We want to add a four-axis palletizing robot arm to the range. The buyers are builders of packing and palletizing lines, who bolt it into their own cells and hang their own gripper on it. They stack sacks, crates and whole layers, in dusty halls and in places that get hosed down, so it has to be IP67. It must carry 450 kg, gripper included, at 3.18 m from its main axis, and keep the load level all the way. The tool flange has to get up to 2 m above the floor. Main axis, both arm axes: 85°/s. Gripper axis: 160°/s. The main axis has to swing the full ±180°, because people put the infeed behind the robot.

It has to drop into existing cells. That means eight M24 anchors in pairs on an 800 mm circle, 7.5° either side of the diagonals, and a floor plate of 1.3 × 0.9 m. The gripper side is ISO 9409-1-200-12-M16, and the gripper needs two 10 bar air lines and a signal cable. The controller is a separate cabinet, not your job; it gives you 400 V. Average draw on a normal stacking path should be 2.75 kW. Keep the arm under 2.7 t, or our customers' trucks can't place it.

We plan on 300 a year. The arm without its cabinet should cost us no more than €40,000 to build, so watch what you buy and how many different things you buy. We have mills, lathes, grinders, laser cutting, a press brake, welding, saws and a paint line. Outside we can use iron and aluminium foundries, a forge, a plastics moulder, platers, a spring maker, a board assembler and the usual bearing, gearbox and motor suppliers.

---

**What 450 kg at 3.18 m asks**

The payload weighs 4,415 N. At full reach it puts 4,415 × 3.18 = 14 kN m on the floor before the arm's own weight. The load must stay level, so its weight acts on the arm axes only through the wrist pivot. With a lower arm of 1,280 mm and an upper arm of 1,350 mm, the payload asks at most 4,415 × 1.28 × sin 85° = 5,630 N m of axis 2 and 4,415 × 1.35 = 5,960 N m of axis 3. The arm's own weight comes on top, so both axes need relief.

The shoulder stands 300 mm forward and 815 mm up. The wrist pivot carries the flange 290 mm forward and 268 mm down. The elbow may go 70° either side of square, which gives the 3,180 mm reach.

**Keeping the load level without a tilt motor**

One option is a plain serial arm with a driven elbow and a driven wrist tilt. A shoulder-size reducer and motor weigh about 118 kg; at the elbow they would add 118 × 9.81 × 1.28 × sin 85° = 1,480 N m to axis 2. The tilt would need a fifth drive.

I use three parallelograms instead. A 500 mm crank and a parallel rod drive the upper arm's tail, so the axis 3 motor stays on the turning frame. Two tie rods and a triangular link pass the frame's attitude on to the wrist. That leaves four motors for four axes.

The price is force in the parallel rod. At the elbow limit its lever shrinks to 500 × cos 70° = 171 mm, and it carries about 49 kN at full reach. The crank pin is therefore 65 mm at its bearing, and that bearing is a spherical roller type, which follows the overhung pin's tilt.

**Taking the weight off axes 2 and 3**

Axis 3 gets a grey iron counterweight of about 295 kg on the back of the crank. It leaves an estimated 5,550 N m for a drive rated at 6,200.

Weight and payload ask an estimated 13,300 N m of axis 2. A second counterweight to take 9.4 kN m of that on a 0.7 m tail would weigh 9,400 / (9.81 × 0.7) = 1,370 kg and break the mass limit. A spring balancer does it instead. It hangs between the elbow and a pin 270 mm above axis 2, so it pulls through dead centre when the lower arm is upright and strokes 275 mm at 85°. Two packs of three nested springs give 8.5 kN upright and 35 kN at full stroke. There the lever is 268 mm: 35 × 0.268 = 9.4 kN m. Axis 2 keeps 5,550 N m at worst.

**Four drives from two motor sizes**

Axes 1 to 3 share one 7.5 kW motor (36 N m, 100 N m peak), and axes 2 and 3 share one cycloidal reducer. This serves the cost aim: fewer types, larger orders.

- **Axis 1:** 239.6:1, with 4,900 N m rated and 12,250 peak, set by the reducer. The payload alone has 450 × 3.18² = 4,550 kg m² at full reach. With the arm, an estimated 8,000, it needs 8,000 × 1.48 / 12,250, or about 1 s, to reach 85°/s.
- **Axes 2 and 3:** 36 × 203.5 × 0.85 = 6,200 N m against 5,550 needed.
- **Axis 4:** a 3 kW motor at 125.2:1 gives 1,490 N m. It lifts nothing. A 450 kg layer of 1.2 × 1.0 m has 92 kg m², so it reaches 160°/s in about 0.2 s.

The axis 1 reducer is hollow, carries the overturning moment in its own bearings and lets the cables rise through the middle. The shoulder reducers face each other in the frame's two cheeks with their motors outward, so each comes out sideways.

**A full ±180° with a hard stop**

A fixed 55 mm pin and a 60 mm lug at about 340 mm radius would meet at ±170°. So the pin rocks 15° either way on an axle in the base, and the lug under the frame is stopped at 181° from both sides. The steel pin is meant to bend in a crash and then be changed.

**Castings, bar and sheet**

Base, frame, both arms, crank, link, parallel rod and wrist housing are ductile iron, sand cast and milled. Weldments would save patterns, but these shapes hold bearing rings, bosses and cable ways, and at 300 a year the patterns pay back against welding jigs and hours. The arms are hollow, with walls of 15 and 12 mm, which saves mass where it loads the motors. Cores need openings; windows in the upper arm and an arch in the lower arm's foot provide them, and the harness later goes in through the arch.

The joints' shafts and pins are 42CrMo4, turned and ground. Elbow and wrist shafts sit in 1:10 tapers: they slide in by hand, and a nut draws them home without a press. The four tie rod eyes are one casting, and so are both balancer eyes. The base's lid and the plates are laser cut.

**Cables, hoses and water**

Everything plugs in at the back of the base, where a gasketed trough holds the measuring and brake release boards. A split press seal closes the harness exit. The trunk then has 1,000 mm of free length through axis 1, so it twists 180° a metre; its cables are specified for 360°. It runs inside both arms to the wrist, where a plate carries the signal socket and two air outlets. Motors are IP67, and O-rings and lip seals close the drives. The space under the base is open and drains.

**Building and servicing it**

The axis 1 reducer goes on the base, then the frame. Crank and lower arm are joined and lifted between the cheeks, and the shoulder drives go in from outside. Upper arm, parallel rod, counterweight, wrist, link and tie rods follow, then the harness. The balancer comes after that, hung with the lower arm upright, and the base's lid closes last. The balancer is welded shut and exchanged whole. The pin in the wrist's horn slides out, so the upper tie rod comes off with the link in place.

**Check against the brief**

- **Payload 450 kg:** the drives cover it on paper; the full-load run is to be tested. The castings' stresses and fatigue life aren't shown and have to be worked out first.
- **Level load:** met by geometry, as each tie rod is as long as its arm; the sag under load is to be tested.
- **Reach 3.18 m:** met, 3,180 mm.
- **Flange height 2 m:** met, 2,288 mm at 1.86 m out.
- **Speeds:** the gearing allows them; at full load they are to be tested. Motors turn at 3,394, 2,883 and 3,339 rpm for axis 1, axes 2 and 3, and axis 4; their limit is 3,500.
- **±180°:** missed in one zone. The axis turns that far, but around ±155° the flange, held low and close in, can reach the base's rear corner, so the controller must bar that zone. Either the corners are cut back, or the buyer agrees to the bar, which is still to be asked.
- **Floor plate:** met, about 1,140 × 800 mm. Anchors and tool flange are as given, and a signal cable runs to the wrist.
- **Mass:** specified at 2,310 kg against 2,700 allowed; the pieces' weights must be summed to show it, and the first arm weighed.
- **IP67, 2.75 kW average and 10 bar air lines:** to be tested.
- **€40,000:** not costed, so not shown; castings, bought parts and our own hours must be priced at 300 a year before release. Shared motors, reducers and eyes, sand castings and sawn or laser-cut small parts serve it.

Weak spots that stay open:

- The balancer springs reach an estimated 820 MPa at full stroke. So they must be shot-peened, and preset after winding, which the model doesn't specify yet. Their fatigue life at an estimated 200 to 580 MPa in each pick has to be worked out with the spring maker; a fatigue test is still to be done.
- At the end of axis 2 the harness bends to about 65 mm radius, which is tight: only four times the diameter of its 16 mm air hoses. The clamps beside that bend must move to give it a wider loop, at least as wide as the cable and hose makers ask for constant flexing.

Two more are graver, as a loaded arm could strike someone. Both needs are missed and must be met before release; the model still has the weak buffers and the weak brake:

1. The end buffers absorb about 50°/s at full load, not 85, and rely on the controller braking first. Axes 2 and 3 need buffers that stop the full load from 85°/s on their own, at (85 / 50)² = 2.9 times the energy, without shortening the 3.18 m reach. Their size, their seats and the force that the castings then take have to be worked out.
2. Without the balancer, the axis 2 brake (60 × 203.5 = 12,200 N m) wouldn't hold the worst loaded pose. The shared motor needs one that also stops a falling arm, well above 13,300 / 203.5 = 65 N m, and may get longer and dearer. Axis 1 gets this brake too, so its reducer, with 12,250 N m peak, must be checked for emergency stops above 65 × 239.6 = 15,600 N m. The brake's torque, its length and the current that releases it have to be worked out with the motor's supplier, as the release line gives only 3.5 A for all four brakes.

design.py (build123d, millimetres) builds the pieces and their assembly, and ends with product, the parts list, where each made piece names the folder of its shop programs. Its other words: bodies: what moves as one, the first standing still; joins: how the copies of a body hold; joints: a tree, each at 0 in the pose drawn; stops: copies that meet at the end of a range; loops: pins that close a linkage; couples: gears, screws, belts and cables; followers: pushed along until they touch; springs: their two ends; order: each copy with the way it comes from, and how far; show: about six seconds of the product at work; stands: false if it is held, hung or bolted down; mounted: what a wall, door or bench holds; pushed: stays until it is moved on; part_of: the larger machine; carries: the load of its use; yearly: how many are made in a year; spec: the ratings, loads, sizes and flows of such a product; drives: what moves each axis; tools: tool points with their payload; unit: two parts of one bought reducer or screw; harnesses: wires and cables with their ends, holds and runs, cut to length. Part 1 of 4:

FILE: design.py
"""Four-axis palletizing robot: 450 kg payload, 3180 reach, three parallelograms, counterweight and spring balancer."""
import math
from functools import cache
from typing import NamedTuple

from build123d import *


# ---------------------------------------------------------------- Axes and links
SHOULDER_X, SHOULDER_Z = 300, 815
LOWER_ARM, UPPER_ARM, CRANK = 1280, 1350, 500
FLANGE_X, FLANGE_DROP = 290, 268  # from the wrist pivot
REAR_LEVER, REAR_ANGLE = 450, 160  # lower levelling loop
HORN_LEVER, HORN_ANGLE = 550, 42  # upper levelling loop
BALANCER_LEVER, BALANCER_Y = 270, 295
LOWER_TIE_Y, UPPER_TIE_Y = -397, -200  # at full reach the lower tie rod passes over the motor flange
AXIS_2, AXIS_3 = -13, -7.5
AXIS_2_RANGE, AXIS_3_RANGE = (-42, 85), (-20, 120)
ELBOW_LIMIT = 70  # axis 3 less axis 2, either way

UP, DOWN, NEAR, FAR, FRONT, BACK = (0, 0, 1), (0, 0, -1), (0, -1, 0), (0, 1, 0), (1, 0, 0), (-1, 0, 0)
SIDES = (-1, 1)  # near, far
DRAFT = 2
LEAD_IN = 1  # chamfer at the mouth of a bore
HOUSING = -0.04  # P7 bores grip the bearings' outer rings
RING_LEAD, RING_RAMP = 1.8, 5  # the 20 degree lead-in of a bore that an O-ring enters
TAPER = 0.1  # 1 : 10, of the seats of elbow and wrist shafts
EDGE_BREAK = 0.8  # chamfer of turned pieces
DEBURR, SEAT_EDGE = 0.4, 1.5  # where a hand meets them: the break of a cut edge, and the cast round of a machined boss
PITCH = {3: 0.5, 4: 0.7, 5: 0.8, 6: 1, 8: 1.25, 10: 1.5, 12: 1.75, 16: 2, 20: 2.5, 24: 3}
TAP_DRILL = {3: 2.5, 4: 3.3, 5: 4.2, 6: 5, 8: 6.8, 10: 8.5, 12: 10.2, 16: 14, 20: 17.5}
HEADS = {3: (5.5, 2.5), 4: (7, 3), 5: (8.5, 4), 6: (10, 5), 8: (13, 6), 10: (16, 8), 12: (18, 10), 16: (24, 14), 20: (30, 17), 24: (36, 19)}  # ISO 4762: head, key
ON_FLOOR = (Align.CENTER, Align.CENTER, Align.MIN)
HANGING = (Align.CENTER, Align.CENTER, Align.MAX)


def polar(radius, angle):
    return radius * math.cos(math.radians(angle)), radius * math.sin(math.radians(angle))


def at_y(point, y):
    """A point (x, z) of the side view, at y."""
    return point[0], y, point[1]


def facing(at, out):
    """The place at a point whose z axis points along out."""
    return Location(Plane(origin=at, x_dir=UP if out[0] and out[1] else FAR if out[0] else FRONT, z_dir=out))


def spot(place, *point):
    """Where a point of a placed piece lies."""
    return tuple(round(v, 4) for v in (place * Pos(*point)).position)


def way(place, *direction):
    """Where a direction of a placed piece points."""
    return tuple(round(v, 6) for v in ((place * Pos(*direction)).position - place.position).normalized())


def ring(at, out, circle, count, start=0):
    """Points evenly spaced on a bolt circle."""
    return tuple(spot(facing(at, out), *polar(circle / 2, start + 360 * k / count), 0) for k in range(count))


SHOULDER = (SHOULDER_X, SHOULDER_Z)
REAR_PIN, HORN_PIN = polar(REAR_LEVER, REAR_ANGLE), polar(HORN_LEVER, HORN_ANGLE)
FRAME_PIN = (SHOULDER_X + REAR_PIN[0], SHOULDER_Z + REAR_PIN[1])
BALANCER_PIN = (SHOULDER_X, SHOULDER_Z + BALANCER_LEVER)

AT_LOWER_ARM = Pos(at_y(SHOULDER, 0)) * Rot(0, AXIS_2, 0)
AT_CRANK = Pos(at_y(SHOULDER, 0)) * Rot(0, AXIS_3, 0)
AT_LINK = Pos(spot(AT_LOWER_ARM, 0, 0, LOWER_ARM))
AT_UPPER_ARM = AT_LINK * Rot(0, AXIS_3, 0)
AT_WRIST = Pos(spot(AT_UPPER_ARM, UPPER_ARM, 0, 0))
AT_PARALLEL_ROD = Pos(spot(AT_CRANK, -CRANK, 0, 0)) * Rot(0, AXIS_2, 0)
AT_LOWER_TIE = Pos(at_y(FRAME_PIN, LOWER_TIE_Y)) * Rot(0, AXIS_2, 0)
AT_UPPER_TIE = AT_LINK * Pos(at_y(HORN_PIN, UPPER_TIE_Y)) * Rot(0, 90 + AXIS_3, 0)


# ---------------------------------------------------------------- Features that many pieces share
class Bore(NamedTuple):
    """A stepped bore from a machined face: steps of (diameter, depth from the face), widest first."""
    at: tuple
    out: tuple
    steps: tuple
    lead: float = LEAD_IN
    ramp: float = 0  # length of a lead-in that is flatter than 45 degrees
    taper: float = 0

    def walls(self):
        """Each step's (radius, z) corners: the mouth, the end of its lead-in, and the foot."""
        run, tops = self.ramp or self.lead / (1 - self.taper / 2), [0, *[depth for _, depth in self.steps]]
        return [[(d / 2 + self.lead, -top), *[((d - self.taper * z) / 2, -z) for z in (top + run, depth)]] for top, (d, depth) in zip(tops, self.steps)]


class Holes(NamedTuple):
    """Like holes from their mouths inward. seat: a spot face or counterbore (diameter, height) that stands on the mouth."""
    spots: tuple
    out: tuple
    d: float
    depth: float
    tapped: bool = False
    through: bool = False
    seat: tuple = ()
    pitch: float = 0
    reamed: bool = False
    point: float = 140

    @property
    def lead(self):
        return self.pitch or PITCH[self.d]

    @property
    def drill(self):
        return self.d if not self.tapped else self.d - self.pitch if self.pitch else TAP_DRILL[self.d]

    @property
    def drilled(self):
        return self.depth + (3 * self.lead if self.tapped and not self.through else 0)

    def places(self, lift=0):
        return [facing(at, self.out) * Pos(0, 0, lift) for at in self.spots]

    def mouths(self, lift=0):
        """Their own mouths, or those of their seats in a face that lies lift higher."""
        return Mouths(tuple(spot(place, 0, 0, 0) for place in self.places(lift)), self.out, self.seat[0] if lift else self.d)


class Mouths(NamedTuple):
    """The edges of like holes or counterbores that are countersunk to break them."""
    spots: tuple
    out: tuple
    d: float


class Turned(NamedTuple):
    """A round piece along z from 0: steps of (diameter, length) outside and inside; a third number is a thread's pitch."""
    outside: tuple
    inside: tuple = ()
    roots: tuple = ()  # (step, radius): a fillet in the shoulder where that outside step begins
    mouths: float = 0  # radius of the bore's two mouths
    cones: tuple = ()  # (step, (at its start, at its end)): that outside step is so much thinner there

    @property
    def length(self):
        return sum(step[1] for step in self.outside)

    def radii(self, metal):
        return dict(self.roots) if metal < 0 else {0: self.mouths, len(self.inside): self.mouths}


def hole_at(place, d, depth, **more):
    """One hole, down from a place."""
    return Holes((spot(place, 0, 0, 0),), way(place, *UP), d, depth, **more)


def port(place, d, pitch, reach):
    """A thread for a plug or grease nipple, and the passage behind it."""
    return [hole_at(place, d, 0.75 * d + 2, tapped=True, pitch=pitch), hole_at(place, d / 4 + 4, reach, through=True)]


def contour(steps, metal, radii, cones=()):
    """The (radius, z) line of the steps with every outer corner chamfered; metal is -1 if it lies inside the line, else 1."""
    def radius(k, part):
        start, end = dict(cones).get(k, (0, 0))
        return (steps[k][0] - start * (1 - part) - end * part) / 2

    points, z = [], 0
    for k, (_, length, *pitch) in enumerate(steps):
        for end, j in ((0, k - 1), (1, k + 1)):
            r = radius(k, end)
            rise = (radius(j, 1 - end) - r) * metal if 0 <= j < len(steps) else math.inf
            c = min(0.75 * pitch[0] if pitch else EDGE_BREAK, rise, length / 3)
            inset = length - c if end else c
            corner = [(r + metal * c, z + end * length), (radius(k, inset / length), z + inset)] if c > 0 else [(r, z + end * length)]
            if radii.get(k + end) and not 0 < rise < math.inf:
                corner = [(r, z + end * length, radii[k + end])]
            points += corner[::-1] if end else corner
        z += length
    return [p for p, before in zip(points, [None, *points]) if before is None or math.dist(p[:2], before[:2]) > 1e-6]


def revolved(points):
    """A section of (radius, z) corners turned about z; a third number rounds its corner."""
    with BuildPart() as part:
        with BuildSketch(Plane.XZ) as section:
            Polygon(*[p[:2] for p in points], align=None)
            for r, z, corner in (p for p in points if len(p) > 2):
                fillet(section.vertices().sort_by_distance((r, z, 0))[0], corner)
        revolve(axis=Axis.Z)
    return part.part


def turned(shape):
    return revolved(contour(shape.outside, -1, shape.radii(-1), shape.cones) + (contour(shape.inside, 1, shape.radii(1)) if shape.inside else [(0, 0), (0, shape.length)])[::-1])


def bore(*bores):
    """Cuts bores, each step with its lead-in, from the piece being built."""
    for seat in bores:
        line = [corner for wall in seat.walls() for corner in wall]
        add(facing(seat.at, seat.out) * revolved([(0, 1), (line[0][0], 1), *line, (0, line[-1][1])][::-1]), mode=Mode.SUBTRACT)


def drill(*patterns):
    """Cuts holes from the piece being built; blind ones end in the drill's point."""
    for holes in patterns:
        r, core = holes.d / 2, holes.drill / 2
        line = [(0, holes.seat[1]), (holes.seat[0] / 2, holes.seat[1]), (holes.seat[0] / 2, 0), (r, 0)] if holes.seat else [(0, 2), (r, 2)]
        line += [(r, -holes.depth)] + ([(core, -holes.depth), (core, -holes.drilled)] if holes.drilled > holes.depth else [])
        tool = revolved([*line, (0, -holes.drilled - (0 if holes.through else core * math.tan(math.radians(90 - holes.point / 2))))][::-1])
        add([place * tool for place in holes.places()], mode=Mode.SUBTRACT)


def countersink(*patterns):
    """Breaks the mouths of holes in the piece being built."""
    for mouths in patterns:
        tool = revolved([(0, -2 * DEBURR), (mouths.d / 2 - DEBURR, -2 * DEBURR), (mouths.d / 2 + DEBURR + 1, 1), (0, 1)])
        add([facing(at, mouths.out) * tool for at in mouths.spots], mode=Mode.SUBTRACT)


def rounded(corners, flowing=False):
    """A flat face inside corners (u, v, radius); the sections of a loft take flowing curves in place of arcs."""
    if sum(a[0] * b[1] - a[1] * b[0] for a, b in zip(corners, [*corners[1:], corners[0]])) < 0:
        corners = corners[::-1]
    points, arcs = [Vector(u, v) for u, v, _ in corners], []
    for k, (p, (_, _, r)) in enumerate(zip(points, corners)):
        a, b = (points[k - 1] - p).normalized(), (points[(k + 1) % len(points)] - p).normalized()
        half = math.radians(a.get_angle(b)) / 2
        run = r / math.tan(half)
        middle = (p + a * 0.42 * run, p + b * 0.42 * run) if flowing else (p + (a + b).normalized() * (r / math.sin(half) - r),)
        arcs.append((p + a * run, *middle, p + b * run))
    curve = Edge.make_bezier if flowing else Edge.make_three_point_arc
    return Face(Wire([edge for arc, after in zip(arcs, [*arcs[1:], arcs[0]]) for edge in (curve(*arc), Edge.make_line(arc[-1], after[0]))]))


def oblong(u0, u1, v0, v1, r):
    return rounded([(u0, v0, r), (u1, v0, r), (u1, v1, r), (u0, v1, r)])


def disc(centre, r):
    return Face(Wire.make_circle(r, Plane(origin=(*centre, 0), x_dir=(0, -1, 0), z_dir=UP)))


def pad(face, z0, z1, edge=0, draft=DRAFT):
    """A plan outline drawn out from z0 to z1 with draft, its far edge rounded."""
    with BuildPart() as part:
        extrude(face, abs(z1 - z0), dir=UP, taper=draft)
        if edge:
            fillet(part.faces().sort_by(Axis.Z)[-1].edges(), edge)
        if z1 < z0:
            mirror(about=Plane.XY, mode=Mode.REPLACE)
    return Pos(0, 0, z0) * part.part


def side_pad(face, y0, y1, edge=0, draft=DRAFT):
    """The same for an outline (x, z) of the side view, from y0 to y1."""
    return Plane.XZ * pad(face, -y0, -y1, edge, draft)


def back_face(*faces):
    """Cuts spot faces (bore, diameter, depth) at the far ends of bores from the piece being built."""
    add([facing(seat.at, seat.out) * pad(disc((0, 0), d / 2), -depth, -depth - 8, draft=0) for seat, d, depth in faces], mode=Mode.SUBTRACT)


def slab(face, half, edge=0, draft=DRAFT):
    """A side outline drawn out both ways from the parting at y = 0."""
    return side_pad(face, 0, -half, edge, draft) + side_pad(face, 0, half, edge, draft)


def channel(face, x0, x1):
    """An outline (y, z) drawn out straight from x0 to x1."""
    return Plane.YZ * pad(face, x0, x1, draft=0)


def blended(part, solid, radius):
    """Adds a solid to the piece being built and rounds the inside corner where the two meet."""
    add(solid)
    fillet(part.edges(Select.NEW), radius)


# ---------------------------------------------------------------- Drive units: the faces that the castings take
class Motor(NamedTuple):
    flange: float
    body: float
    length: float
    spigot: float
    circle: float
    screw: int
    shaft: float
    stator: float
    air_gap: float


# The stator's outside and its bore: at their rated torque the large motors ask 15 kPa of the air gap
BIG_MOTOR, WRIST_MOTOR = Motor(180, 176, 257, 130, 200, 12, 32, stator=160, air_gap=112), Motor(142, 138, 200, 110, 165, 8, 24, stator=116, air_gap=66)
MOTOR_FLANGE_T = 16

WAIST_LOW, WAIST_HIGH = 215, 396  # the two faces of the axis 1 reducer
WAIST_HOLLOW, WAIST_PILOT, PILOT_HEIGHT = 140, 200, 6
WAIST_MODULE, WAIST_PINION, WAIST_WHEEL = 2.5, 24, 154
MOTOR_1 = polar(WAIST_MODULE * (WAIST_PINION + WAIST_WHEEL) / 2, 124)

NEAR_OUTPUT_Y, FAR_OUTPUT_Y = -225, 120  # output faces of the shoulder reducers; what follows is measured outward from them
CHEEK_INSIDE, CASE_SEAT, CASE_FLANGE, CHEEK_OUTSIDE, COVER_SEAT, MOTOR_SEAT = 7, 55, 30, 113, 115, 173
CASE_D, CASE_SPIGOT, CASE_CIRCLE, CASE_SCREWS = 395, 344, 372, 16
OUTPUT_D, OUTPUT_PILOT, OUTPUT_CIRCLE, OUTPUT_SCREWS, OUTPUT_GRIP = 280, 120, 224, 16, 45
COVER_D, COVER_SPIGOT, COVER_CIRCLE, COVER_SCREWS = 450, 400, 426, 16
AT_DRIVE_3, AT_DRIVE_2 = facing(at_y(SHOULDER, NEAR_OUTPUT_Y), NEAR), facing(at_y(SHOULDER, FAR_OUTPUT_Y), FAR) * Rot(0, 0, 180)
CHEEKS = ((NEAR_OUTPUT_Y, -1), (FAR_OUTPUT_Y, 1))

PIN_SEAT, PIN_STANDOFF = 45, 31  # a rod pin's bore, and from its face to the middle of the eye
PIN_GRIP, LONG_GRIP = 64, 86  # length in the bore of a rod pin, and of the pins of balancer and crank
EYE_BORE, EYE_OD, EYE_WIDTH = 50, 80, 40  # sealed double-row roller bearing NNF 5010
BRACKET_Y, BRACKET_SCREWS = -70, 42  # face that a cable bracket stands on, and the distance of its screws
ROOT_R, ROOT_LEAD = 2, 2.5  # fillet of a loaded shoulder, and the chamfer that clears it
LOCK_GROOVE, LOCK_SCREW = (12, 8, 3), (10, 20)  # a pin's groove: land behind it, width, depth; the dog-point screw that stands in it
# The controller slows each axis to rest at its limit, and brakes it if it lags; the buffers take what is left, about 50 degrees a second at full load.
BIG_BUFFER, SMALL_BUFFER = (100, 50, 16), (63, 40, 10)  # diameter, height, stud; each is met 1 to 3 degrees past its limit
STUD_LENGTH, GAUGE_D = 20, 8  # at an axis's zero a gauge pin passes through a reamed hole of each link
DOWEL, DOWEL_GRIP, DOWEL_R = (12, 30), 0.02, 88  # clocks an arm or the tool flange on its reducer
DOWEL_SLOT = (DOWEL[0] + 3, DOWEL[0] + 0.03, DOWEL[1] / 2 + 2)  # length, width, depth; it points at the pilot, which alone centres
NIPPLE, OIL_THREAD = (8, 1), (16, 1.5)  # threads of the grease nipples, and of the oil plugs of axes 1 and 4


def lock_place(seat, length, out):
    """Where a lock screw's point meets the groove's floor in a pin that sits so deep in its bore."""
    return facing(Vector(seat.at) - Vector(seat.out) * (length - LOCK_GROOVE[0] - LOCK_GROOVE[1] / 2), out) * Pos(0, 0, seat.steps[0][0] / 2 - LOCK_GROOVE[2])


def lock_thread(place, wall):
    return hole_at(place * Pos(0, 0, wall), LOCK_SCREW[0], wall, tapped=True, through=True)


def slot_outline(grow=0):
    with BuildSketch() as outline:
        SlotOverall(DOWEL_SLOT[0] + 2 * grow, DOWEL_SLOT[1] + 2 * grow)
    return outline.face()


def dowel_slot(place):
    """Cuts a dowel's slot and its lead-in, along x and down from a place, from the piece being built."""
    for cut in (pad(slot_outline(), 0, -DOWEL_SLOT[2], draft=0), pad(slot_outline(LEAD_IN + 1), 1, -LEAD_IN - 1, draft=45)):
        add(place * cut, mode=Mode.SUBTRACT)


def stud_thread(place, buffer, through=False):
    return hole_at(place, buffer[2], STUD_LENGTH + (8 if through else 4), tapped=True, through=through)


# ---------------------------------------------------------------- Base
BASE_FRONT, BASE_REAR, BASE_HALF, FOOT_HEIGHT, HUMP_TOP = 410, -730, 400, 88, 152
BASE_HEEL, TROUGH_FRONT, TROUGH_HALF, TROUGH_TOP, TROUGH_FLOOR = -662, -385, 340, 206, 14
FOOT_PLAN = [(BASE_FRONT, 60, 200), (388, 208, 60), (322, 322, 120), (180, 386, 60), (60, BASE_HALF, 300), (-60, BASE_HALF, 300), (-520, TROUGH_HALF - 12, 20)]
BASE_CONE = [(0, 60), (352, 60), (346, 88), (207, 140, 80), (204, WAIST_LOW), (0, WAIST_LOW)]
SOLE_POCKET = [(-378, -325, 20), (-70, -372, 40), (-70, 372, 40), (-378, 325, 20)]
BASE_VAULT = [(0, 0), (368, 0), (356, 68), (335, 74), (242, 110), (204, 139), (184, 175), (0, 175)]
LID_X, LID_HALF, LID_SEAT = (-676, -398), 320, TROUGH_TOP - 6
TROUGH_ROOM = (-636, -422, -298, 298, 20)
TUNNEL, TUNNEL_START = (-62, 62, TROUGH_FLOOR + 4, 132, 25), -330
TRANSIT_AT, TRANSIT_D = (-360, 0, 72), 100  # the round hole through which the harness leaves the trough
SOLE_RELIEFS, RELIEF_HEIGHT = [(-120, 120, -420, -338, 12), (-120, 120, 338, 420, 12), (295, 430, -196, 196, 12)], 10  # it stands on separate pads, and the vault drains between them
NICHE_X, NICHE_HALF, NICHE_Z = -656, 262, (24, 186)  # seat of the socket plate
ANCHORS = Holes(tuple((*polar(400, 45 + 90 * k + 7.5 * s), FOOT_HEIGHT - 2) for k in range(4) for s in SIDES), UP, 30, FOOT_HEIGHT - 1.5, through=True, seat=(48, 8))
ANCHOR_MOUTHS = ANCHORS.mouths(2)
GUIDE_BORES = [Bore((x, -336, FOOT_HEIGHT), UP, ((45, FOOT_HEIGHT + 0.5),)) for x in (-165, 165)]
BASE_BORE = Bore((0, 0, WAIST_LOW), UP, ((WAIST_PILOT, PILOT_HEIGHT + 1), (WAIST_HOLLOW, 41)))
BASE_BOLTS = Holes(ring((0, 0, 177), DOWN, 296, 16, 11.25), DOWN, 17.5, 39, through=True, seat=(26, 4))
LID_SCREWS = Holes(tuple((x, y, LID_SEAT) for x in (LID_X[0] + 26, LID_X[1] - 12) for y in (-290, -100, 100, 290))
                   + tuple((-530, s * (LID_HALF - 11), LID_SEAT) for s in SIDES), UP, 6, 10, tapped=True)
NICHE_SCREWS = Holes(tuple((NICHE_X, y, z) for y in range(-244, 245, 122) for z in (NICHE_Z[0] + 13, NICHE_Z[1] - 13)), BACK, 6, 11, tapped=True)
BOARD_AT, BOARD_SIZE, BOARD_HOLES = (-525, 215, 30), (150, 100), [(x, y) for x in (-69, 69) for y in (-44, 44)]  # measuring board
BOARD_POSTS = Holes(tuple((BOARD_AT[0] + x, BOARD_AT[1] + y, BOARD_AT[2]) for x, y in BOARD_HOLES), UP, 4, 10, tapped=True)
BATTERY_AT = (-560, 105, 30)
BATTERY_POSTS = Holes(tuple((BATTERY_AT[0], BATTERY_AT[1] + 42 * s, BATTERY_AT[2]) for s in SIDES), UP, 4, 10, tapped=True)
EARTH_POST = Holes(((-560, -130, 30),), UP, 6, 14, tapped=True)
BASE_SIDE_HOLE = Holes(((0, 2 - BASE_HALF, 58),), NEAR, 12, 18, tapped=True)
SKIRT_THREADS = [Holes(((-606, -347, 70), (-520, -345, 140), (0, 1 - BASE_HALF, 24)), NEAR, 8, 10, tapped=True), Holes(((BASE_FRONT - 1, 0, 24), (391, 180, 24)), FRONT, 8, 10, tapped=True)]
RIB_Z, RIB_COUNT, RIB_ANGLE = 12, 6, 30  # underside of the vault's ribs
BOTTOM_THREADS = Holes(ring((0, 0, RIB_Z), DOWN, 470, RIB_COUNT, RIB_ANGLE), DOWN, 5, 12, tapped=True)
# The stop pin of axis 1 rocks in its socket: the frame's lug tips it over, and is stopped at 181 degrees either way.
STOP_R, STOP_D, STOP_SWING, STOP_PIVOT_Z, STOP_BOSS_TOP, STOP_AXLE = 335, 55, 15, 45, 114, (20, 100)  # socket and axle
STOP_WALL = STOP_D / 2 / math.cos(math.radians(STOP_SWING))
STOP_SOCKET = [(STOP_WALL + (max(z, 74) - STOP_PIVOT_Z) * math.tan(math.radians(STOP_SWING)), z) for z in (0, 74, STOP_BOSS_TOP)]  # half width, height
STOP_AXLE_HOLE = Holes(((0, BASE_HALF - 1, STOP_PIVOT_Z),), FAR, STOP_AXLE[0] - DOWEL_GRIP, STOP_AXLE[1] + 21, through=True, reamed=True)
STOP_PLATE_THREADS = Holes(tuple((x, STOP_R + y, STOP_BOSS_TOP) for x in (-56, 56) for y in (-36, 36)), UP, 5, 12, tapped=True)


@cache
def base_body():
    with BuildPart() as trough:
        add(pad(oblong(BASE_REAR - 40, TROUGH_FRONT + 22, -TROUGH_HALF - 10, TROUGH_HALF + 10, 40), 0, TROUGH_TOP, 8))
        split(bisect_by=Plane(origin=(BASE_HEEL, 0, 0), z_dir=(TROUGH_TOP, 0, BASE_HEEL - BASE_REAR)))
        fillet([e for e in trough.edges() if e.center().X < BASE_HEEL - 10], 7)
    with BuildPart() as body:
        add(pad(rounded(FOOT_PLAN + [(x, -y, r) for x, y, r in FOOT_PLAN[::-1]]), 0, FOOT_HEIGHT, 9))
        add(revolved(BASE_CONE))
        blended(body, trough.part, 16)
        add(pad(oblong(TROUGH_FRONT - 20, -150, -105, 105, 50), 70, HUMP_TOP, 20, 14))  # hump over the cable tunnel
        add(pad(oblong(-74, 74, STOP_R - 66, STOP_R + 52, 14), FOOT_HEIGHT - 10, STOP_BOSS_TOP, 4))
    return body.part


def sole_pockets():
    return [rounded(SOLE_POCKET), *[disc(polar(362, 26 * s), 44) for s in SIDES]]


def niche():
    return oblong(-NICHE_HALF, NICHE_HALF, *NICHE_Z, 12)


@cache
def base_room(stock=0):
    with BuildPart() as room:
        add(revolved(BASE_VAULT))
        add([pad(outline, 0, 66) for outline in sole_pockets()])
        with Locations((0, 0, RIB_Z)), PolarLocations(310, RIB_COUNT, RIB_ANGLE):
            Box(220, 18, 140, align=ON_FLOOR, mode=Mode.SUBTRACT)  # ribs
        with Locations(*[b.at for b in GUIDE_BORES], *ANCHORS.spots):
            Cylinder(40, 200, mode=Mode.SUBTRACT)
        add(channel(disc((STOP_R - 68, STOP_PIVOT_Z), 18), -12, 12))  # window in the rib behind the stop pin's axle
        add(pad(oblong(-68, 68, STOP_R - 56, BASE_HALF, 12), RIB_Z, STOP_BOSS_TOP, draft=0), mode=Mode.SUBTRACT)
        with BuildSketch(Plane.XZ.offset(-STOP_R)):
            Polygon(*STOP_SOCKET, *[(-x, z) for x, z in STOP_SOCKET[::-1]], align=None)
        extrude(amount=STOP_D / 2 + 0.9, both=True)
        add(pad(oblong(TROUGH_FRONT - 15, TUNNEL_START, -70, 70, 8), 4, 80, draft=0), mode=Mode.SUBTRACT)
        add(pad(oblong(*TROUGH_ROOM), TROUGH_FLOOR, TROUGH_TOP, draft=0))
        add(pad(oblong(TROUGH_ROOM[0] - 1, TROUGH_FRONT - 8, -326, 326, 24), TROUGH_FLOOR, TROUGH_TOP - 26, 10))
        add([channel(oblong(s * 300 - 22, s * 300 + 22, 120, 172, 12), -682, -620) for s in SIDES])  # cores out the rear corners
        add(channel(oblong(*TUNNEL), TUNNEL_START, -150))  # cable tunnel
        add(channel(disc(TRANSIT_AT[1:], TRANSIT_D / 2), -440, TUNNEL_START + 1))
        add(channel(niche(), BASE_REAR - 1, NICHE_X - stock))
        add(channel(oblong(-NICHE_HALF + 30, NICHE_HALF - 30, NICHE_Z[0] + 24, NICHE_Z[1] - 24, 10), NICHE_X - stock - 1, NICHE_X + 30))
        for posts in (BOARD_POSTS, BATTERY_POSTS, EARTH_POST):
            add([pad(disc((x, y), 1.75 * posts.d), TROUGH_FLOOR - 2, z) for x, y, z in posts.spots], mode=Mode.SUBTRACT)
    return room.part


def make_base():
    with BuildPart() as base:
        add(base_body())
        add(base_room(), mode=Mode.SUBTRACT)
        add(pad(oblong(*LID_X, -LID_HALF, LID_HALF, 14), LID_SEAT, TROUGH_TOP + 2, draft=0), mode=Mode.SUBTRACT)
        add([pad(oblong(*relief), -1, RELIEF_HEIGHT, draft=0) for relief in SOLE_RELIEFS], mode=Mode.SUBTRACT)
        bore(BASE_BORE, *GUIDE_BORES)
        drill(ANCHORS, BASE_BOLTS, LID_SCREWS, NICHE_SCREWS, BOARD_POSTS, BATTERY_POSTS, EARTH_POST, BASE_SIDE_HOLE, *SKIRT_THREADS, STOP_AXLE_HOLE, STOP_PLATE_THREADS, BOTTOM_THREADS)
        countersink(ANCHOR_MOUTHS, *[threads.mouths() for threads in (BASE_SIDE_HOLE, *SKIRT_THREADS)])
    return base.part


# ---------------------------------------------------------------- Turning frame
DECK_TOP, DECK_R, WING_HALF, WING_X = 446, 310, 385, (-165, 165)
CHEEK_FRONT = [(10, WAIST_HIGH + 2, 34), (438, WAIST_HIGH + 2, 40), (572, 775, 200), (566, 930, 235), (420, 1088, 235)]
NEAR_CHEEK = CHEEK_FRONT + [(-178, 1046, 60), (-186, 915, 60), (-4, 690, 120)]
FAR_CHEEK = CHEEK_FRONT[:3] + [(556, 925, 225), (408, 1074, 225), (190, 1074, 225), (36, 925, 225)]
SHELF_Z = 562
APRON = [(392, 403, 5), (436, 403, 30), (503, SHELF_Z, 4), (395, SHELF_Z, 3), (395, 512, 5), (436, 506, 12)]
APRON_GAP = [(-175, 450, 25), (135, 450, 22), (135, 492, 18), (8, 530, 8), (8, 640, 5), (-250, 640, 5), (-205, 570, 40)]
CHEEK_WEDGE = [(446, 668, 8), (512, 634, 8), (494, 572, 8), (420, 600, 8)]  # ends the recess of the far cheek
CHEEK_PLATE, CHEEK_RIM, CHEEK_DEPTHS, RIM_EDGE = 40, 22, (98, 80), 7
CHEEK_WIDEST = [y + s * (CHEEK_OUTSIDE - depth + RIM_EDGE) for (y, s), depth in zip(CHEEKS, CHEEK_DEPTHS)]
CABLE_WINDOW = (222, 340, 498, 562, 30)
MOTOR_1_SEAT, MOTOR_1_PAD = DECK_TOP + 6, (-94, 94, -94, 94, 24)
AT_FRAME_BRACKET = Pos(150, 0, 572) * Rot(0, -15, 0)
FRAME_BORE = Bore((0, 0, WAIST_HIGH), DOWN, ((WAIST_PILOT, PILOT_HEIGHT + 1),))
TUBE_BORE = Bore((0, 0, WAIST_HIGH + PILOT_HEIGHT + 1), DOWN, ((130, 50),))
MOTOR_1_BORE = Bore((*MOTOR_1, MOTOR_1_SEAT), UP, ((BIG_MOTOR.spigot, 12), (84, 46)))
PINION_WAY = Bore((*MOTOR_1, WAIST_HIGH), DOWN, ((84, 12),))
MOTOR_1_SCREWS = Holes(ring((*MOTOR_1, MOTOR_1_SEAT), UP, BIG_MOTOR.circle, 4, 45), UP, BIG_MOTOR.screw, 24, tapped=True)
DECK_BOLTS, HEEL_BOLTS = (*range(165, 241, 15), *range(-45, 16, 15)), (90, 255)  # angles; the heel bolts stand behind the cheeks, where the load lifts the deck
FRAME_BOLTS = Holes(tuple((*polar(250, a), DECK_TOP - 2) for a in DECK_BOLTS + HEEL_BOLTS), UP, 17.5, 49, through=True, seat=(26, 4))
REDUCER_BORES = [Bore(at_y(SHOULDER, y + s * COVER_SEAT), (0, s, 0), ((COVER_SPIGOT, COVER_SEAT - CASE_SEAT), (CASE_SPIGOT, COVER_SEAT - CASE_SEAT + 31)), RING_LEAD, RING_RAMP) for y, s in CHEEKS]
CASE_THREADS = [Holes(ring(at_y(SHOULDER, y + s * CASE_SEAT), (0, s, 0), CASE_CIRCLE, CASE_SCREWS), (0, s, 0), 12, 24, tapped=True) for y, s in CHEEKS]
COVER_THREADS = [Holes(ring(at_y(SHOULDER, y + s * COVER_SEAT), (0, s, 0), COVER_CIRCLE, COVER_SCREWS, 11.25), (0, s, 0), 10, 22, tapped=True) for y, s in CHEEKS]
FRAME_PIN_BORES = [Bore(at_y(FRAME_PIN, LOWER_TIE_Y + PIN_STANDOFF), NEAR, ((PIN_SEAT, 73),)), Bore(at_y(BALANCER_PIN, BALANCER_Y - PIN_STANDOFF), FAR, ((PIN_SEAT, LONG_GRIP + 3),))]
WING_THREADS = [Holes(tuple((x, s * (WING_HALF - 1), 422) for x in (-97, 97)), (0, s, 0), 20, 35, tapped=True, seat=(30, 4)) for s in SIDES]  # for the fork-lift pockets
WING_MOUTHS = [threads.mouths(1) for threads in WING_THREADS]
REAR_SEAT, RISE_SEAT, DROP_SEAT = Pos(29, 88, 945) * Rot(0, 46.5, 0), Pos(22, -196, 543) * Rot(0, -10.5, 0), Pos(454, -200, 633) * Rot(0, 40, 0)
AXIS_2_SEATS, AXIS_3_SEATS = [Pos(448, 60, SHELF_Z), REAR_SEAT], [*[RISE_SEAT * Pos(35 * s, 0, 0) for s in SIDES], DROP_SEAT]  # of the buffers
REAR_HORN, REAR_HORN_END = [(-54, 0, 2), (54, 0, 4), (142, -62, 8), (108, -102, 12), (18, -68, 60)], 38  # about its seat, and y of its free end
POST_THREADS, POST_HEIGHT = Holes(((240, 112, DECK_TOP), (322, 98, DECK_TOP), (296, -120, DECK_TOP)), UP, 10, 18, tapped=True), 120  # the motor cables are tied to posts, clear of the lower arm's foot
STOP_LUG, STOP_LUG_R, LUG_SEAT = (60, 70, 115), 345, WAIST_HIGH + 8
LUG_SLOT = (-STOP_LUG[0] / 2 - 0.1, STOP_LUG[0] / 2 + 0.1, -WING_HALF - 14, STOP_LUG[1] / 2 + 12 - STOP_LUG_R, 11)  # takes the lug's shear
LUG_THREADS = Holes(tuple((x, y - STOP_LUG_R, LUG_SEAT) for x in (-13, 13) for y in (-18, 18)), DOWN, 16, 28, tapped=True)  # they bear 15 kN m, and the yielding pin asks 11
TUBE_THREADS = Holes(ring((0, 0, MOTOR_1_SEAT), UP, 146, 3, 60), UP, 5, 12, tapped=True)
WAIST_FILL = facing((MOTOR_1[0], WING_HALF, 421), FAR)  # level port, at the end of a gallery from the pinion's room
# Warmed by 50 K, the 3 litres of oil and the air over them swell by 135 ml. That rises into a vented vessel on the gallery, through whose thread the gear is filled.
AT_VESSEL, VESSEL = Pos(MOTOR_1[0], 325, DECK_TOP), (64, 92)
OIL_GALLERY = [port(WAIST_FILL, *OIL_THREAD, 0)[0], hole_at(WAIST_FILL, 14, 162, through=True), port(AT_VESSEL, *OIL_THREAD, 0)[0]._replace(depth=18)]
CHEEK_THREAD = Holes(((42, NEAR_OUTPUT_Y - CHEEK_OUTSIDE - 3, 620),), NEAR, 12, 20, tapped=True)  # in a boss at the near cheek's back
WAIST_GAUGE, ARM_GAUGE_Y, CRANK_GAUGE = (-286, 0), 95, 340  # places of the gauge holes of axes 1 to 3
FRAME_GAUGES = [Holes(((*WAIST_GAUGE, DECK_TOP),), UP, GAUGE_D, 51, through=True, reamed=True), Holes(((14, ARM_GAUGE_Y, SHOULDER_Z),), BACK, GAUGE_D, 70, through=True, reamed=True),
                Holes(((SHOULDER_X - CRANK_GAUGE, NEAR_OUTPUT_Y - CHEEK_OUTSIDE, SHOULDER_Z),), NEAR, GAUGE_D, 79, through=True, reamed=True)]
FRAME_LOCKS = [lock_place(seat, length, BACK) for seat, length in zip(FRAME_PIN_BORES, (PIN_GRIP, LONG_GRIP))]
KNOCK_OUT = 36  # cored behind a pin, to drive it out
CLAMP_HOLES = Holes(tuple((x, s * 372, DECK_TOP) for x in (-140, -40, 40, 140) for s in SIDES), UP, 8.5, DECK_TOP - WAIST_HIGH, through=True)  # hold it on the mill
FRAME_BRACKET_HOLES = Holes(tuple(spot(AT_FRAME_BRACKET, 0, BRACKET_Y - 24, s * BRACKET_SCREWS / 2) for s in SIDES), NEAR, 9, 25, through=True)
FRAME_OPEN_HOLES = [CHEEK_THREAD, *FRAME_GAUGES[::2], *WING_THREADS]
FRAME_JIG_HOLES = [POST_THREADS, FRAME_BRACKET_HOLES, LUG_THREADS, TUBE_THREADS, FRAME_GAUGES[1], *OIL_GALLERY, *map(lock_thread, FRAME_LOCKS, (42, 25)),
                   *[stud_thread(seat, BIG_BUFFER) for seat in AXIS_2_SEATS], *[stud_thread(seat, SMALL_BUFFER) for seat in AXIS_3_SEATS]]


def cheek(corners, output_y, s, depth):
    """One cheek: a plate with a rim round it, and the ring that holds the reducer."""
    outside = output_y + s * CHEEK_OUTSIDE
    outline = rounded(corners)
    with BuildPart() as part:
        add(side_pad(outline, outside - s * depth, outside, 26))
        recess = Face(outline.outer_wire().offset_2d(-CHEEK_RIM))
        add(side_pad(recess, outside - s * (depth + 1), outside - s * CHEEK_PLATE, 8), mode=Mode.SUBTRACT)
        fillet(part.edges().group_by(Axis.Y)[0 if s > 0 else -1], RIM_EDGE)
        add(side_pad(disc(SHOULDER, 224), outside - s * 34, output_y + s * CHEEK_INSIDE, 10))
        add(side_pad(disc(SHOULDER, COVER_D / 2 + 2), outside - s * 20, output_y + s * COVER_SEAT, SEAT_EDGE))
    return part.part


def seat_block(seat, outline, y0, y1):
    """What a buffer stands on: a side outline about its seat, from y0 to y1"""
    return seat * side_pad(outline, y0 - seat.position.Y, y1 - seat.position.Y, draft=0)


@cache
def frame_body():
    near, far = (y + s * CHEEK_OUTSIDE for y, s in CHEEKS)
    with BuildSketch() as deck:
        Circle(DECK_R)
        add(oblong(*WING_X, -WING_HALF, WING_HALF, 20))
        add(oblong(0, 424, near + 30, far - 30, 20))
        add(oblong(MOTOR_1[0] - 108, 0, 0, MOTOR_1[1] + 108, 40))
    with BuildPart() as apron:  # ties the cheeks together in front, and carries the front buffer of axis 2
        add(side_pad(rounded(APRON), near + 34, far - 34, draft=0))
        add(channel(rounded(APRON_GAP), 370, 520), mode=Mode.SUBTRACT)
    with BuildPart() as body:
        with BuildSketch(Plane.XY.offset(WAIST_HIGH + 4)):
            add(deck.sketch)
        extrude(amount=DECK_TOP - WAIST_HIGH - 4)
        fillet(body.edges().group_by(Axis.Z)[-1], 6)
        add(pad(disc((0, 0), 288), WAIST_HIGH + 10, WAIST_HIGH, SEAT_EDGE))
        add(pad(disc((0, 0), 80), DECK_TOP - 5, MOTOR_1_SEAT))
        add(Pos(*MOTOR_1) * pad(oblong(*MOTOR_1_PAD), DECK_TOP - 5, MOTOR_1_SEAT, SEAT_EDGE))
        add(cheek(NEAR_CHEEK, *CHEEKS[0], CHEEK_DEPTHS[0]))
        add(cheek(FAR_CHEEK, *CHEEKS[1], CHEEK_DEPTHS[1]))
        add(side_pad(disc(FRAME_PIN, 52), near + 44, FRAME_PIN_BORES[0].at[1], 6))
        add(side_pad(disc(CHEEK_THREAD.spots[0][::2], 28), near + 30, CHEEK_THREAD.spots[0][1], 2))
        add(side_pad(disc(BALANCER_PIN, 43), CHEEK_WIDEST[1] - 2, FRAME_PIN_BORES[1].at[1], 3))
        add(pad(oblong(SHOULDER_X - 30, SHOULDER_X + 30, CHEEK_WIDEST[1] - 9, far + 22, 8), BALANCER_PIN[1], BALANCER_PIN[1] + 45, 2))  # it stands on this pad while its underside is milled
        add(apron.part)
        add(side_pad(rounded(CHEEK_WEDGE), far - 34, FAR_OUTPUT_Y + 4, 5, 0))
        add(seat_block(REAR_SEAT, rounded(REAR_HORN), far - 34, REAR_HORN_END))
        add(seat_block(RISE_SEAT, rounded([(-68, 0, 4), (68, 0, 4), (49, -118, 4), (-88, -92, 4)]), near + 110, -166))
        add(seat_block(DROP_SEAT, oblong(-33, 33, -44, 0, 4), near + 34, -168))
        add(side_pad(disc(FRAME_GAUGES[2].spots[0][::2], 18), near + 34, near + 78, 3))
        add(side_pad(rounded([(110, 425, 8), (185, 425, 8), (185, 560, 20), (150, 615, 15), (110, 605, 15)]), BRACKET_Y - 24, BRACKET_Y, 0, 0))  # post for the cable bracket
        with Locations(facing((560, near + 54, 880), FRONT)):
            Cone(22, 36, 16, align=ON_FLOOR, mode=Mode.SUBTRACT)  # dimple in the cheek's front
    return body.part


@cache
def frame_room():
    with BuildPart() as room:
        for y, s in CHEEKS:
            add(side_pad(oblong(*CABLE_WINDOW), y + s * (CHEEK_OUTSIDE + 1), y + s * 40))
            add(side_pad(disc(SHOULDER, CASE_SPIGOT / 2 + 4), y, y + s * (CASE_SEAT - 30), draft=0))
    return room.part


def make_frame():
    with BuildPart() as frame:
        add(frame_body())
        add(frame_room(), mode=Mode.SUBTRACT)
        add(side_pad(disc(BALANCER_PIN, KNOCK_OUT / 2), FAR_OUTPUT_Y, BALANCER_Y, draft=0), mode=Mode.SUBTRACT)
        add(pad(oblong(*LUG_SLOT), WAIST_HIGH, LUG_SEAT, draft=0), mode=Mode.SUBTRACT)
        bore(FRAME_BORE, TUBE_BORE, MOTOR_1_BORE, PINION_WAY, *REDUCER_BORES, *FRAME_PIN_BORES)
        drill(CLAMP_HOLES, FRAME_BOLTS, MOTOR_1_SCREWS, *FRAME_OPEN_HOLES, *FRAME_JIG_HOLES, *CASE_THREADS, *COVER_THREADS)
        countersink(*WING_MOUTHS, *[holes.mouths() for holes in (CLAMP_HOLES, *FRAME_OPEN_HOLES)])
    return frame.part


# ---------------------------------------------------------------- Lower arm, about axis 2
FOOT_NEAR = -165
FOOT_R, FOOT_GAP, EAR_R, EAR_INSIDE, EAR_OUTSIDE, LOWER_WALL = 210, (-106, 42), 95, 130, 185, 15
LOWER_ROWS = [  # z, back, front, near side, far side, bevel of the front corners
    (20, -40, 202, -158, 108, 20), (160, -44, 212, -154, 110, 30), (300, -48, 211, -141, 112, 44), (440, -50, 203, -135, 112, 50), (580, -50, 191, -133, 112, 50),
    (720, -51, 175, -133, 113, 48), (860, -55, 155, -137, 118, 44), (1000, -68, 131, -153, 139, 34), (1140, -85, 105, -175, 169, 22), (1280, -90, 88, -178, 178, 16)]
ARCH = [(FOOT_GAP[0], -260, 5), (FOOT_GAP[1], -260, 5), (FOOT_GAP[1], 30, 120), (8, 125, 30), (FOOT_GAP[0], 20, 120)]
FOOT_ROOM = (FOOT_GAP[0] - 1, FAR_OUTPUT_Y - OUTPUT_GRIP - 2)  # y of the inner faces of the foot's two rings
FOOT_RIB, FOOT_RIB_ANGLE = (72, 196, -7, 7, 6), 2.5 * 360 / OUTPUT_SCREWS  # in the far wall, between two bolts
FOOT_BEARING = (300, 380, 38)  # deep-groove bearing 61860
ELBOW_SHOULDER = 143  # y of the elbow bearings' shoulders
FOOT_BORE = Bore((0, FOOT_NEAR, 0), NEAR, ((FOOT_BEARING[1] + 0.04, FOOT_BEARING[2] + 2), (356, 61)))  # the outer ring floats in it, as the reducers locate arm and crank
ARM_PILOT = Bore((0, FAR_OUTPUT_Y, 0), FAR, ((OUTPUT_PILOT, 50),))
ARM_BOLTS = Holes(ring((0, FAR_OUTPUT_Y - OUTPUT_GRIP, 0), NEAR, OUTPUT_CIRCLE, OUTPUT_SCREWS), NEAR, 17.5, OUTPUT_GRIP + 1, through=True, seat=(26, 5))
EAR_BORES = [Bore((0, s * EAR_OUTSIDE, LOWER_ARM), (0, s, 0), ((125 + HOUSING, EAR_OUTSIDE - ELBOW_SHOULDER), (110, EAR_OUTSIDE - EAR_INSIDE + 1))) for s in SIDES]
LOWER_BRACKETS = [Pos(x, 0, z) * Rot(0, 0, 180) * Rot(0, -90, 0) for x, z in ((85, 420), (55, 880))]  # screwed from the far side
LOWER_BRACKET_HOLES = Holes(tuple(spot(p, 0, -104, s * BRACKET_SCREWS / 2) for p in LOWER_BRACKETS for s in SIDES), FAR, 9, 35, through=True, seat=(15, 24))
BACK_PADS, PAD_X, PAD_DRAFT = [(280, 54, 140), (804, 36, 116)], -56, 1  # for buffers: z, half length, y of the far end
TAIL_SEAT = Pos(PAD_X, 0, BACK_PADS[1][0]) * Rot(0, 0, -PAD_DRAFT) * facing((0, 80, 0), BACK)  # its buffer meets the upper arm's tail when the elbow is stretched
EAR_NIPPLES = [facing((-EAR_R, s * 168, LOWER_ARM), BACK) for s in SIDES]
ARM_SLOT = facing((0, FAR_OUTPUT_Y, DOWEL_R), FAR) * Rot(0, 0, 90)
ARM_JIG_HOLES = [Holes(((-FOOT_R, ARM_GAUGE_Y, 0),), BACK, GAUGE_D, 16, reamed=True), stud_thread(TAIL_SEAT, SMALL_BUFFER, True), *[hole for p in EAR_NIPPLES for hole in port(p, *NIPPLE, 34)]]


def lower_loft(rows, wall=0):
    sections = []
    for z, back, front, *sides, bevel in rows:
        back, front, halves = back + wall, front - wall, [min(abs(y) - wall, EAR_INSIDE - 8) if wall else abs(y) for y in sides]
        near, far = ([(back + 6, s * half, 24 - wall / 2), (front - 5 - bevel, s * half, bevel / 2 + 4), (front - 5, s * (half - bevel), bevel / 2 + 8)] for s, half in zip(SIDES, halves))
        sections.append(Pos(0, 0, z) * rounded([(back, 0, 300), *far, (front, 0, 200), *near[::-1]], flowing=True))
    with BuildPart() as part:
        loft(sections)
    return part.part


def bracket_boss(place):
    """The boss inside an arm that a cable bracket stands on"""
    return place * side_pad(oblong(-BRACKET_WIDTH / 2, BRACKET_WIDTH / 2, -36, 36, 12), BRACKET_Y - 55, BRACKET_Y)

@cache
def lower_arm_body():
    with BuildPart() as body:
        add(lower_loft(LOWER_ROWS))
        for y in (FOOT_NEAR, FAR_OUTPUT_Y):
            add(side_pad(disc((0, 0), FOOT_R + 2), 0, y, 4, 1.5))
        add(slab(disc((0, LOWER_ARM), EAR_R + 4), EAR_OUTSIDE, 6, 1.5))
        add([side_pad(oblong(PAD_X, PAD_X + 44, z - half, z + half, 4), 0, y, draft=PAD_DRAFT) for z, half, y in BACK_PADS])
        add(channel(rounded(ARCH), -300, 300), mode=Mode.SUBTRACT)
        add(channel(oblong(*FOOT_GAP, -100, 260, 5), -300, -52), mode=Mode.SUBTRACT)  # way for the parallel rod
        add(channel(oblong(-EAR_INSIDE, EAR_INSIDE, LOWER_ARM - 125, LOWER_ARM + 200, 20), -200, 200), mode=Mode.SUBTRACT)
        add(channel(oblong(4 - EAR_INSIDE, EAR_INSIDE - 4, LOWER_ARM - 166, LOWER_ARM - 80, 12), -200, -45), mode=Mode.SUBTRACT)  # way for the upper arm's tail
    return body.part


@cache
def lower_arm_room():
    with BuildPart() as room:
        add(lower_loft(LOWER_ROWS, LOWER_WALL))
        add([side_pad(disc((0, 0), FOOT_R + 8), y, s * 150, draft=0) for y, s in zip(FOOT_ROOM, SIDES)], mode=Mode.SUBTRACT)
        add(side_pad(rounded([(-182, -184, 176), (180, -184, 176), (186, 250, 10), (-24, 250, 10), (-24, 166, 6), (-182, 166, 148)]), *FOOT_ROOM, draft=0))
        add([bracket_boss(p) for p in LOWER_BRACKETS], mode=Mode.SUBTRACT)
        add(Rot(0, FOOT_RIB_ANGLE, 0) * side_pad(oblong(*FOOT_RIB), FAR_OUTPUT_Y - OUTPUT_GRIP, FAR_OUTPUT_Y - OUTPUT_GRIP - 8, 3), mode=Mode.SUBTRACT)
    return room.part


def make_lower_arm():
    with BuildPart() as arm:
        add(lower_arm_body())
        add(lower_arm_room(), mode=Mode.SUBTRACT)
        bore(FOOT_BORE, ARM_PILOT, *EAR_BORES)
        drill(ARM_BOLTS, LOWER_BRACKET_HOLES, *ARM_JIG_HOLES)
        dowel_slot(ARM_SLOT)
    return arm.part


# ---------------------------------------------------------------- Crank and counterweight, about axis 3
CRANK_PARTING, CRANK_FACE, CRANK_BOSS_Y = -212, -166, -51
CRANK_OUTLINE = [(60, -190, 60), (22, 147, 10), (40, 268, 8), (-4, 268, 14), (-116, 144, 60), (-330, 88, 400), (-708, 88, 22), (-708, -40, 22), (-500, -84, 300), (-270, -128, 300)]  # the horn on top meets a buffer
WEIGHT_BOLTS = Holes(tuple((x, -219, z) for x in (-622, -678) for z in (-8, 56)), NEAR, 22, 54, through=True, seat=(33, 6))
CRANK_PILOT = Bore((0, NEAR_OUTPUT_Y, 0), NEAR, ((OUTPUT_PILOT, 49),))
CRANK_BOLTS = Holes(ring((0, NEAR_OUTPUT_Y + OUTPUT_GRIP, 0), FAR, OUTPUT_CIRCLE, OUTPUT_SCREWS), FAR, 17.5, OUTPUT_GRIP + 1, through=True, seat=(26, 4))
CRANK_PIN_BORE, CRANK_CORE_D = Bore((-CRANK, CRANK_BOSS_Y, 0), FAR, ((70, LONG_GRIP + 4),), ROOT_LEAD), 62
CRANK_LOCK = lock_place(CRANK_PIN_BORE, LONG_GRIP, DOWN)
AT_RIB = Pos(0, CRANK_FACE - 9, 0) * Rot(0, 88 - ELBOW_LIMIT, 0)  # the rib's top lies along the lower arm's back when the elbow is folded
CRANK_RIB, RIB_HEIGHT = [(-206, -80, 14), (-412, -80, 30), (-478, -135, 8), (-470, -180, 8), (-385, -128, 30), (-180, -128, 14)], 119
RIB_TOE, RIB_RUN_OUT = 210, 130  # outside the lower arm's foot the rib sinks into the plate without a notch: radius about axis 3, and of the curve
RIB_SEAT = AT_RIB * Pos(-365, 0, CRANK_RIB[0][1]) * Rot(-DRAFT, 0, 0) * Pos(0, 84, 0)
CRANK_SLOT = facing((0, NEAR_OUTPUT_Y, DOWEL_R), NEAR) * Rot(0, 0, 90)
WEIGHT_DOWELS = Holes(tuple((-650, CRANK_FACE, z) for z in (-17, 65)), FAR, DOWEL[0] - DOWEL_GRIP, DOWEL[1] / 2, reamed=True)  # the counterweight hangs on them while its bolts go in
CRANK_JIG_HOLES = [WEIGHT_DOWELS, Holes(((-CRANK_GAUGE, NEAR_OUTPUT_Y + 3, 0),), NEAR, GAUGE_D, 16, reamed=True), stud_thread(RIB_SEAT, SMALL_BUFFER), lock_thread(CRANK_LOCK, 31)]
CRANK_JOURNAL = (FOOT_NEAR, FOOT_NEAR + FOOT_BEARING[2])  # y of its shoulder and its end
# No lathe or grinder here swings the crank, so the milled journal is a slip fit in retaining compound, which sets once both reducers have centred it
CRANK_JOURNAL_D = FOOT_BEARING[0] - 0.15
WEIGHT_HALF = 320
WEIGHT_OUTLINE = [(-968, 196), (-1010, 70), (-997, -170), (-832, -226), (-718, -25), (-718, 124)]
WEIGHT_BEVELS = [((-968, 130, 196), (-928, WEIGHT_HALF, 84), (-770, WEIGHT_HALF, -15)), ((-1010, 150, 70), (-985, 150, -170), (-928, WEIGHT_HALF, 60))]
CLAMPING_HOLE, CLAMPING_STEPS = (-650, 24), ((56, 10), (42, 1 - 2 * CRANK_FACE))  # holds it on the mill
WEIGHT_THREADS = Holes(tuple((x, CRANK_FACE, z) for x, _, z in WEIGHT_BOLTS.spots), NEAR, 20, 42, tapped=True)
AT_ROD_WAY, ROD_WAY_FLOOR = Pos(-CRANK, 0, 0) * Rot(0, 87 - ELBOW_LIMIT, 0), -52
WEIGHT_SLOT, WEIGHT_PITCH = 16, 74  # cored slots, open behind and below, keep the iron's wall under 60
WEIGHT_ROOFS = [(58, (-740, -4)), (135, (-700, 30)), (125, (-775, 12)), (48, (-790, -16))]  # each slot's height behind and its tip, from the middle outward; the spine before the tips feeds the walls
WEIGHT_EYE = hole_at(AT_ROD_WAY * Pos(-350, 0, ROD_WAY_FLOOR), 20, 35, tapped=True)  # for a lifting eye, over the centre of gravity
WEIGHT_DOWEL_HOLES = [Holes((at,), NEAR, DOWEL[0] + play, DOWEL[1] / 2 + 2, reamed=not play, point=118) for at, play in zip(WEIGHT_DOWELS.spots, (0.5, 0))]  # only the upper one locates
WEIGHT_JIG_HOLES = [WEIGHT_THREADS, WEIGHT_EYE, *WEIGHT_DOWEL_HOLES]


@cache
def crank_body():
    with BuildPart() as body:
        add(side_pad(rounded(CRANK_OUTLINE), CRANK_PARTING, NEAR_OUTPUT_Y + 3, 6))
        add(side_pad(rounded(CRANK_OUTLINE), CRANK_PARTING, CRANK_FACE - 4, 6))
        blended(body, side_pad(disc((-CRANK, 0), 66), CRANK_PARTING + 5, CRANK_BOSS_Y, 4, 3) + AT_RIB * side_pad(rounded(CRANK_RIB), 0, RIB_HEIGHT, 3), 8)
        with Locations(facing((0, CRANK_FACE - 3 + RIB_RUN_OUT, 0), FAR)):
            Torus(RIB_TOE, RIB_RUN_OUT, mode=Mode.SUBTRACT)
        fillet(body.edges(Select.NEW), 2)
        add(side_pad(oblong(-700, -596, -30, 78, 14), CRANK_FACE - 12, CRANK_FACE))
        add(side_pad(disc((0, 0), 200), CRANK_PARTING, NEAR_OUTPUT_Y, 4))
        add(side_pad(disc((0, 0), 200), CRANK_PARTING, CRANK_FACE - 4, 8))
        add(side_pad(disc((0, 0), 164), CRANK_FACE - 8, CRANK_JOURNAL[0]))
        add(facing((0, CRANK_JOURNAL[0] - 2, 0), FAR) * turned(Turned(((CRANK_JOURNAL_D, FOOT_BEARING[2] + 2),))))
        add(side_pad(disc((0, 0), 134), CRANK_JOURNAL[1] + 1, NEAR_OUTPUT_Y + OUTPUT_GRIP + 2, 4), mode=Mode.SUBTRACT)
    return body.part


def make_crank():
    with BuildPart() as crank:
        add(crank_body())
        add(side_pad(disc((-CRANK, 0), CRANK_CORE_D / 2), NEAR_OUTPUT_Y, CRANK_BOSS_Y, draft=0), mode=Mode.SUBTRACT)  # cored through, to drive the pin out
        bore(CRANK_PILOT, CRANK_PIN_BORE)
        drill(CRANK_BOLTS, WEIGHT_BOLTS, *CRANK_JIG_HOLES)
        dowel_slot(CRANK_SLOT)
    return crank.part


@cache
def counterweight_body():
    with BuildPart() as body:
        with BuildSketch(Plane.XZ):
            Polygon(*WEIGHT_OUTLINE, align=None)
        extrude(amount=WEIGHT_HALF, taper=1.2)
        for corners in WEIGHT_BEVELS:
            a, b, c = (Vector(x, -y, z) for x, y, z in corners)
            normal = (b - a).cross(c - a)
            split(bisect_by=Plane(origin=a, z_dir=normal if normal.Y > 0 else -normal))
        fillet([e for e in body.edges() if e.center().Y < -1], 12)
        add(side_pad(rounded([(-790, -60, 12), (-590, -52, 25), (-590, 88, 25), (-790, 92, 12)]), 0, CRANK_FACE, 0, 1.2))  # neck
        mirror(about=Plane.XZ)
    return body.part


def weight_slot(y, rear, tip):
    outline = rounded([(-1050, -265, 5), (-846, -265, 5), (-846, -190, 20), (*tip, 20), (-950, rear, 20), (-1050, rear, 5)])
    return side_pad(outline, y - WEIGHT_SLOT / 2, y + WEIGHT_SLOT / 2, draft=0)


@cache
def counterweight_room():
    with BuildPart() as room:
        add(AT_ROD_WAY * channel(oblong(-40, 40, ROD_WAY_FLOOR, 85, 18), -570, -60))  # way for the parallel rod
        add([weight_slot(s * WEIGHT_PITCH * (k + 0.5), *roof) for k, roof in enumerate(WEIGHT_ROOFS) for s in SIDES])
    return room.part


def make_counterweight():
    with BuildPart() as weight:
        add(counterweight_body())
        add(counterweight_room(), mode=Mode.SUBTRACT)
        for d, depth in CLAMPING_STEPS:
            add(side_pad(disc(CLAMPING_HOLE, d / 2), CRANK_FACE, CRANK_FACE + depth, draft=0), mode=Mode.SUBTRACT)
        drill(*WEIGHT_JIG_HOLES)
    return weight.part


# ---------------------------------------------------------------- Parallel rod, about the crank pin
ROD_EYE_R, ROD_EYE_HALF, ROD_DEPTH, ROD_WIDTH = 64, 48, 86, 62
ROD_BEARING = (65, 100, 35)  # spherical roller bearing 24013, which follows the overhung crank pin's tilt
ROD_BORES = [Bore((0, ROD_EYE_HALF, 0), FAR, ((ROD_BEARING[1] + HOUSING, ROD_EYE_HALF + ROD_BEARING[2] / 2), (92, 2 * ROD_EYE_HALF + 1))),
             Bore((0, ROD_EYE_HALF, LOWER_ARM), FAR, ((EYE_OD + HOUSING, 2 * ROD_EYE_HALF + 1),))]


@cache
def parallel_rod_body():
    with BuildPart() as body:
        add(slab(oblong(-ROD_DEPTH / 2, ROD_DEPTH / 2, 10, LOWER_ARM - 10, 16), ROD_WIDTH / 2, 13, 3))
        for z, turn in ((0, 0), (LOWER_ARM, 180)):
            blended(body, Pos(0, 0, z) * Rot(0, turn, 0) * slab(disc((0, 0), ROD_EYE_R), ROD_EYE_HALF, 4), 9)
        for s in SIDES:
            add(side_pad(oblong(-20, 20, 110, LOWER_ARM - 110, 19), s * (ROD_WIDTH / 2 + 1), s * 19, 6, 15), mode=Mode.SUBTRACT)  # flute
    return body.part


def make_parallel_rod():
    with BuildPart() as rod:
        add(parallel_rod_body())
        bore(*ROD_BORES)
    return rod.part


# ---------------------------------------------------------------- Upper arm, about the elbow
UPPER_WALL, LUG_INSIDE, LUG_OUTSIDE, TAIL_INSIDE, TAIL_OUTSIDE, TIP_INSIDE, TIP_OUTSIDE = 12, 62, 125, 53, 112, 48, 97
UPPER_ROWS = [  # x, bottom, top, half width
    (-510, -30, 56, 104), (-355, 16, 182, 107), (-200, 26, 284, 110), (-45, 56, 338, 112), (110, 84, 345, 112), (265, 97, 330, 111), (420, 84, 303, 108),
    (575, 62, 270, 102), (730, 38, 235, 97), (885, 12, 199, 95), (1040, -16, 161, 94), (1195, -46, 118, 93), (1350, -60, 62, 91)]
ELBOW_LUG = [(-210, 130, 22), (-80, -90, 84), (72, -90, 84), (128, 52, 120), (330, 150, 22)]
ARM_WINDOWS = [((500, 176), 11, 242, 78), ((70, 226), 0, 242, 82)]  # middle, slope, length, height
CROSS_WALL = (-130, -106, -20, 172, 10)  # behind the cables' way, it holds the lugs apart against the balancer's overhung pull
CROSS_WALL_DRAIN = ((0, 64), 10)  # middle and radius of the cored hole that lets water out of the tail
LUG_BACK, TIP_BACK = 58, 50  # y of the spot faces under the nuts that draw the shafts in
LUG_TAPER_D, TIP_TAPER_D = 78, 46  # at the mouths
LUG_BORES = [Bore((0, s * LUG_OUTSIDE, 0), (0, s, 0), ((LUG_TAPER_D, LUG_OUTSIDE - LUG_BACK + 6),), ROOT_LEAD, taper=TAPER) for s in SIDES]
TAIL_BORES = [Bore((-CRANK, s * TAIL_OUTSIDE, 0), (0, s, 0), ((62, TAIL_OUTSIDE - TAIL_INSIDE + 1),)) for s in SIDES]
TAIL_THREADS = Holes(ring(TAIL_BORES[1].at, FAR, 86, 4, 45), FAR, 8, 20, tapped=True)  # for the tail pin's flange
TIP_BORES = [Bore((UPPER_ARM, s * TIP_OUTSIDE, 0), (0, s, 0), ((TIP_TAPER_D, TIP_OUTSIDE - TIP_INSIDE + 1),), taper=TAPER) for s in SIDES]
BACK_FACES = [*[(seat, 100, LUG_OUTSIDE - LUG_BACK) for seat in LUG_BORES], *[(seat, 62, TIP_OUTSIDE - TIP_BACK) for seat in TIP_BORES]]  # bore, diameter, depth
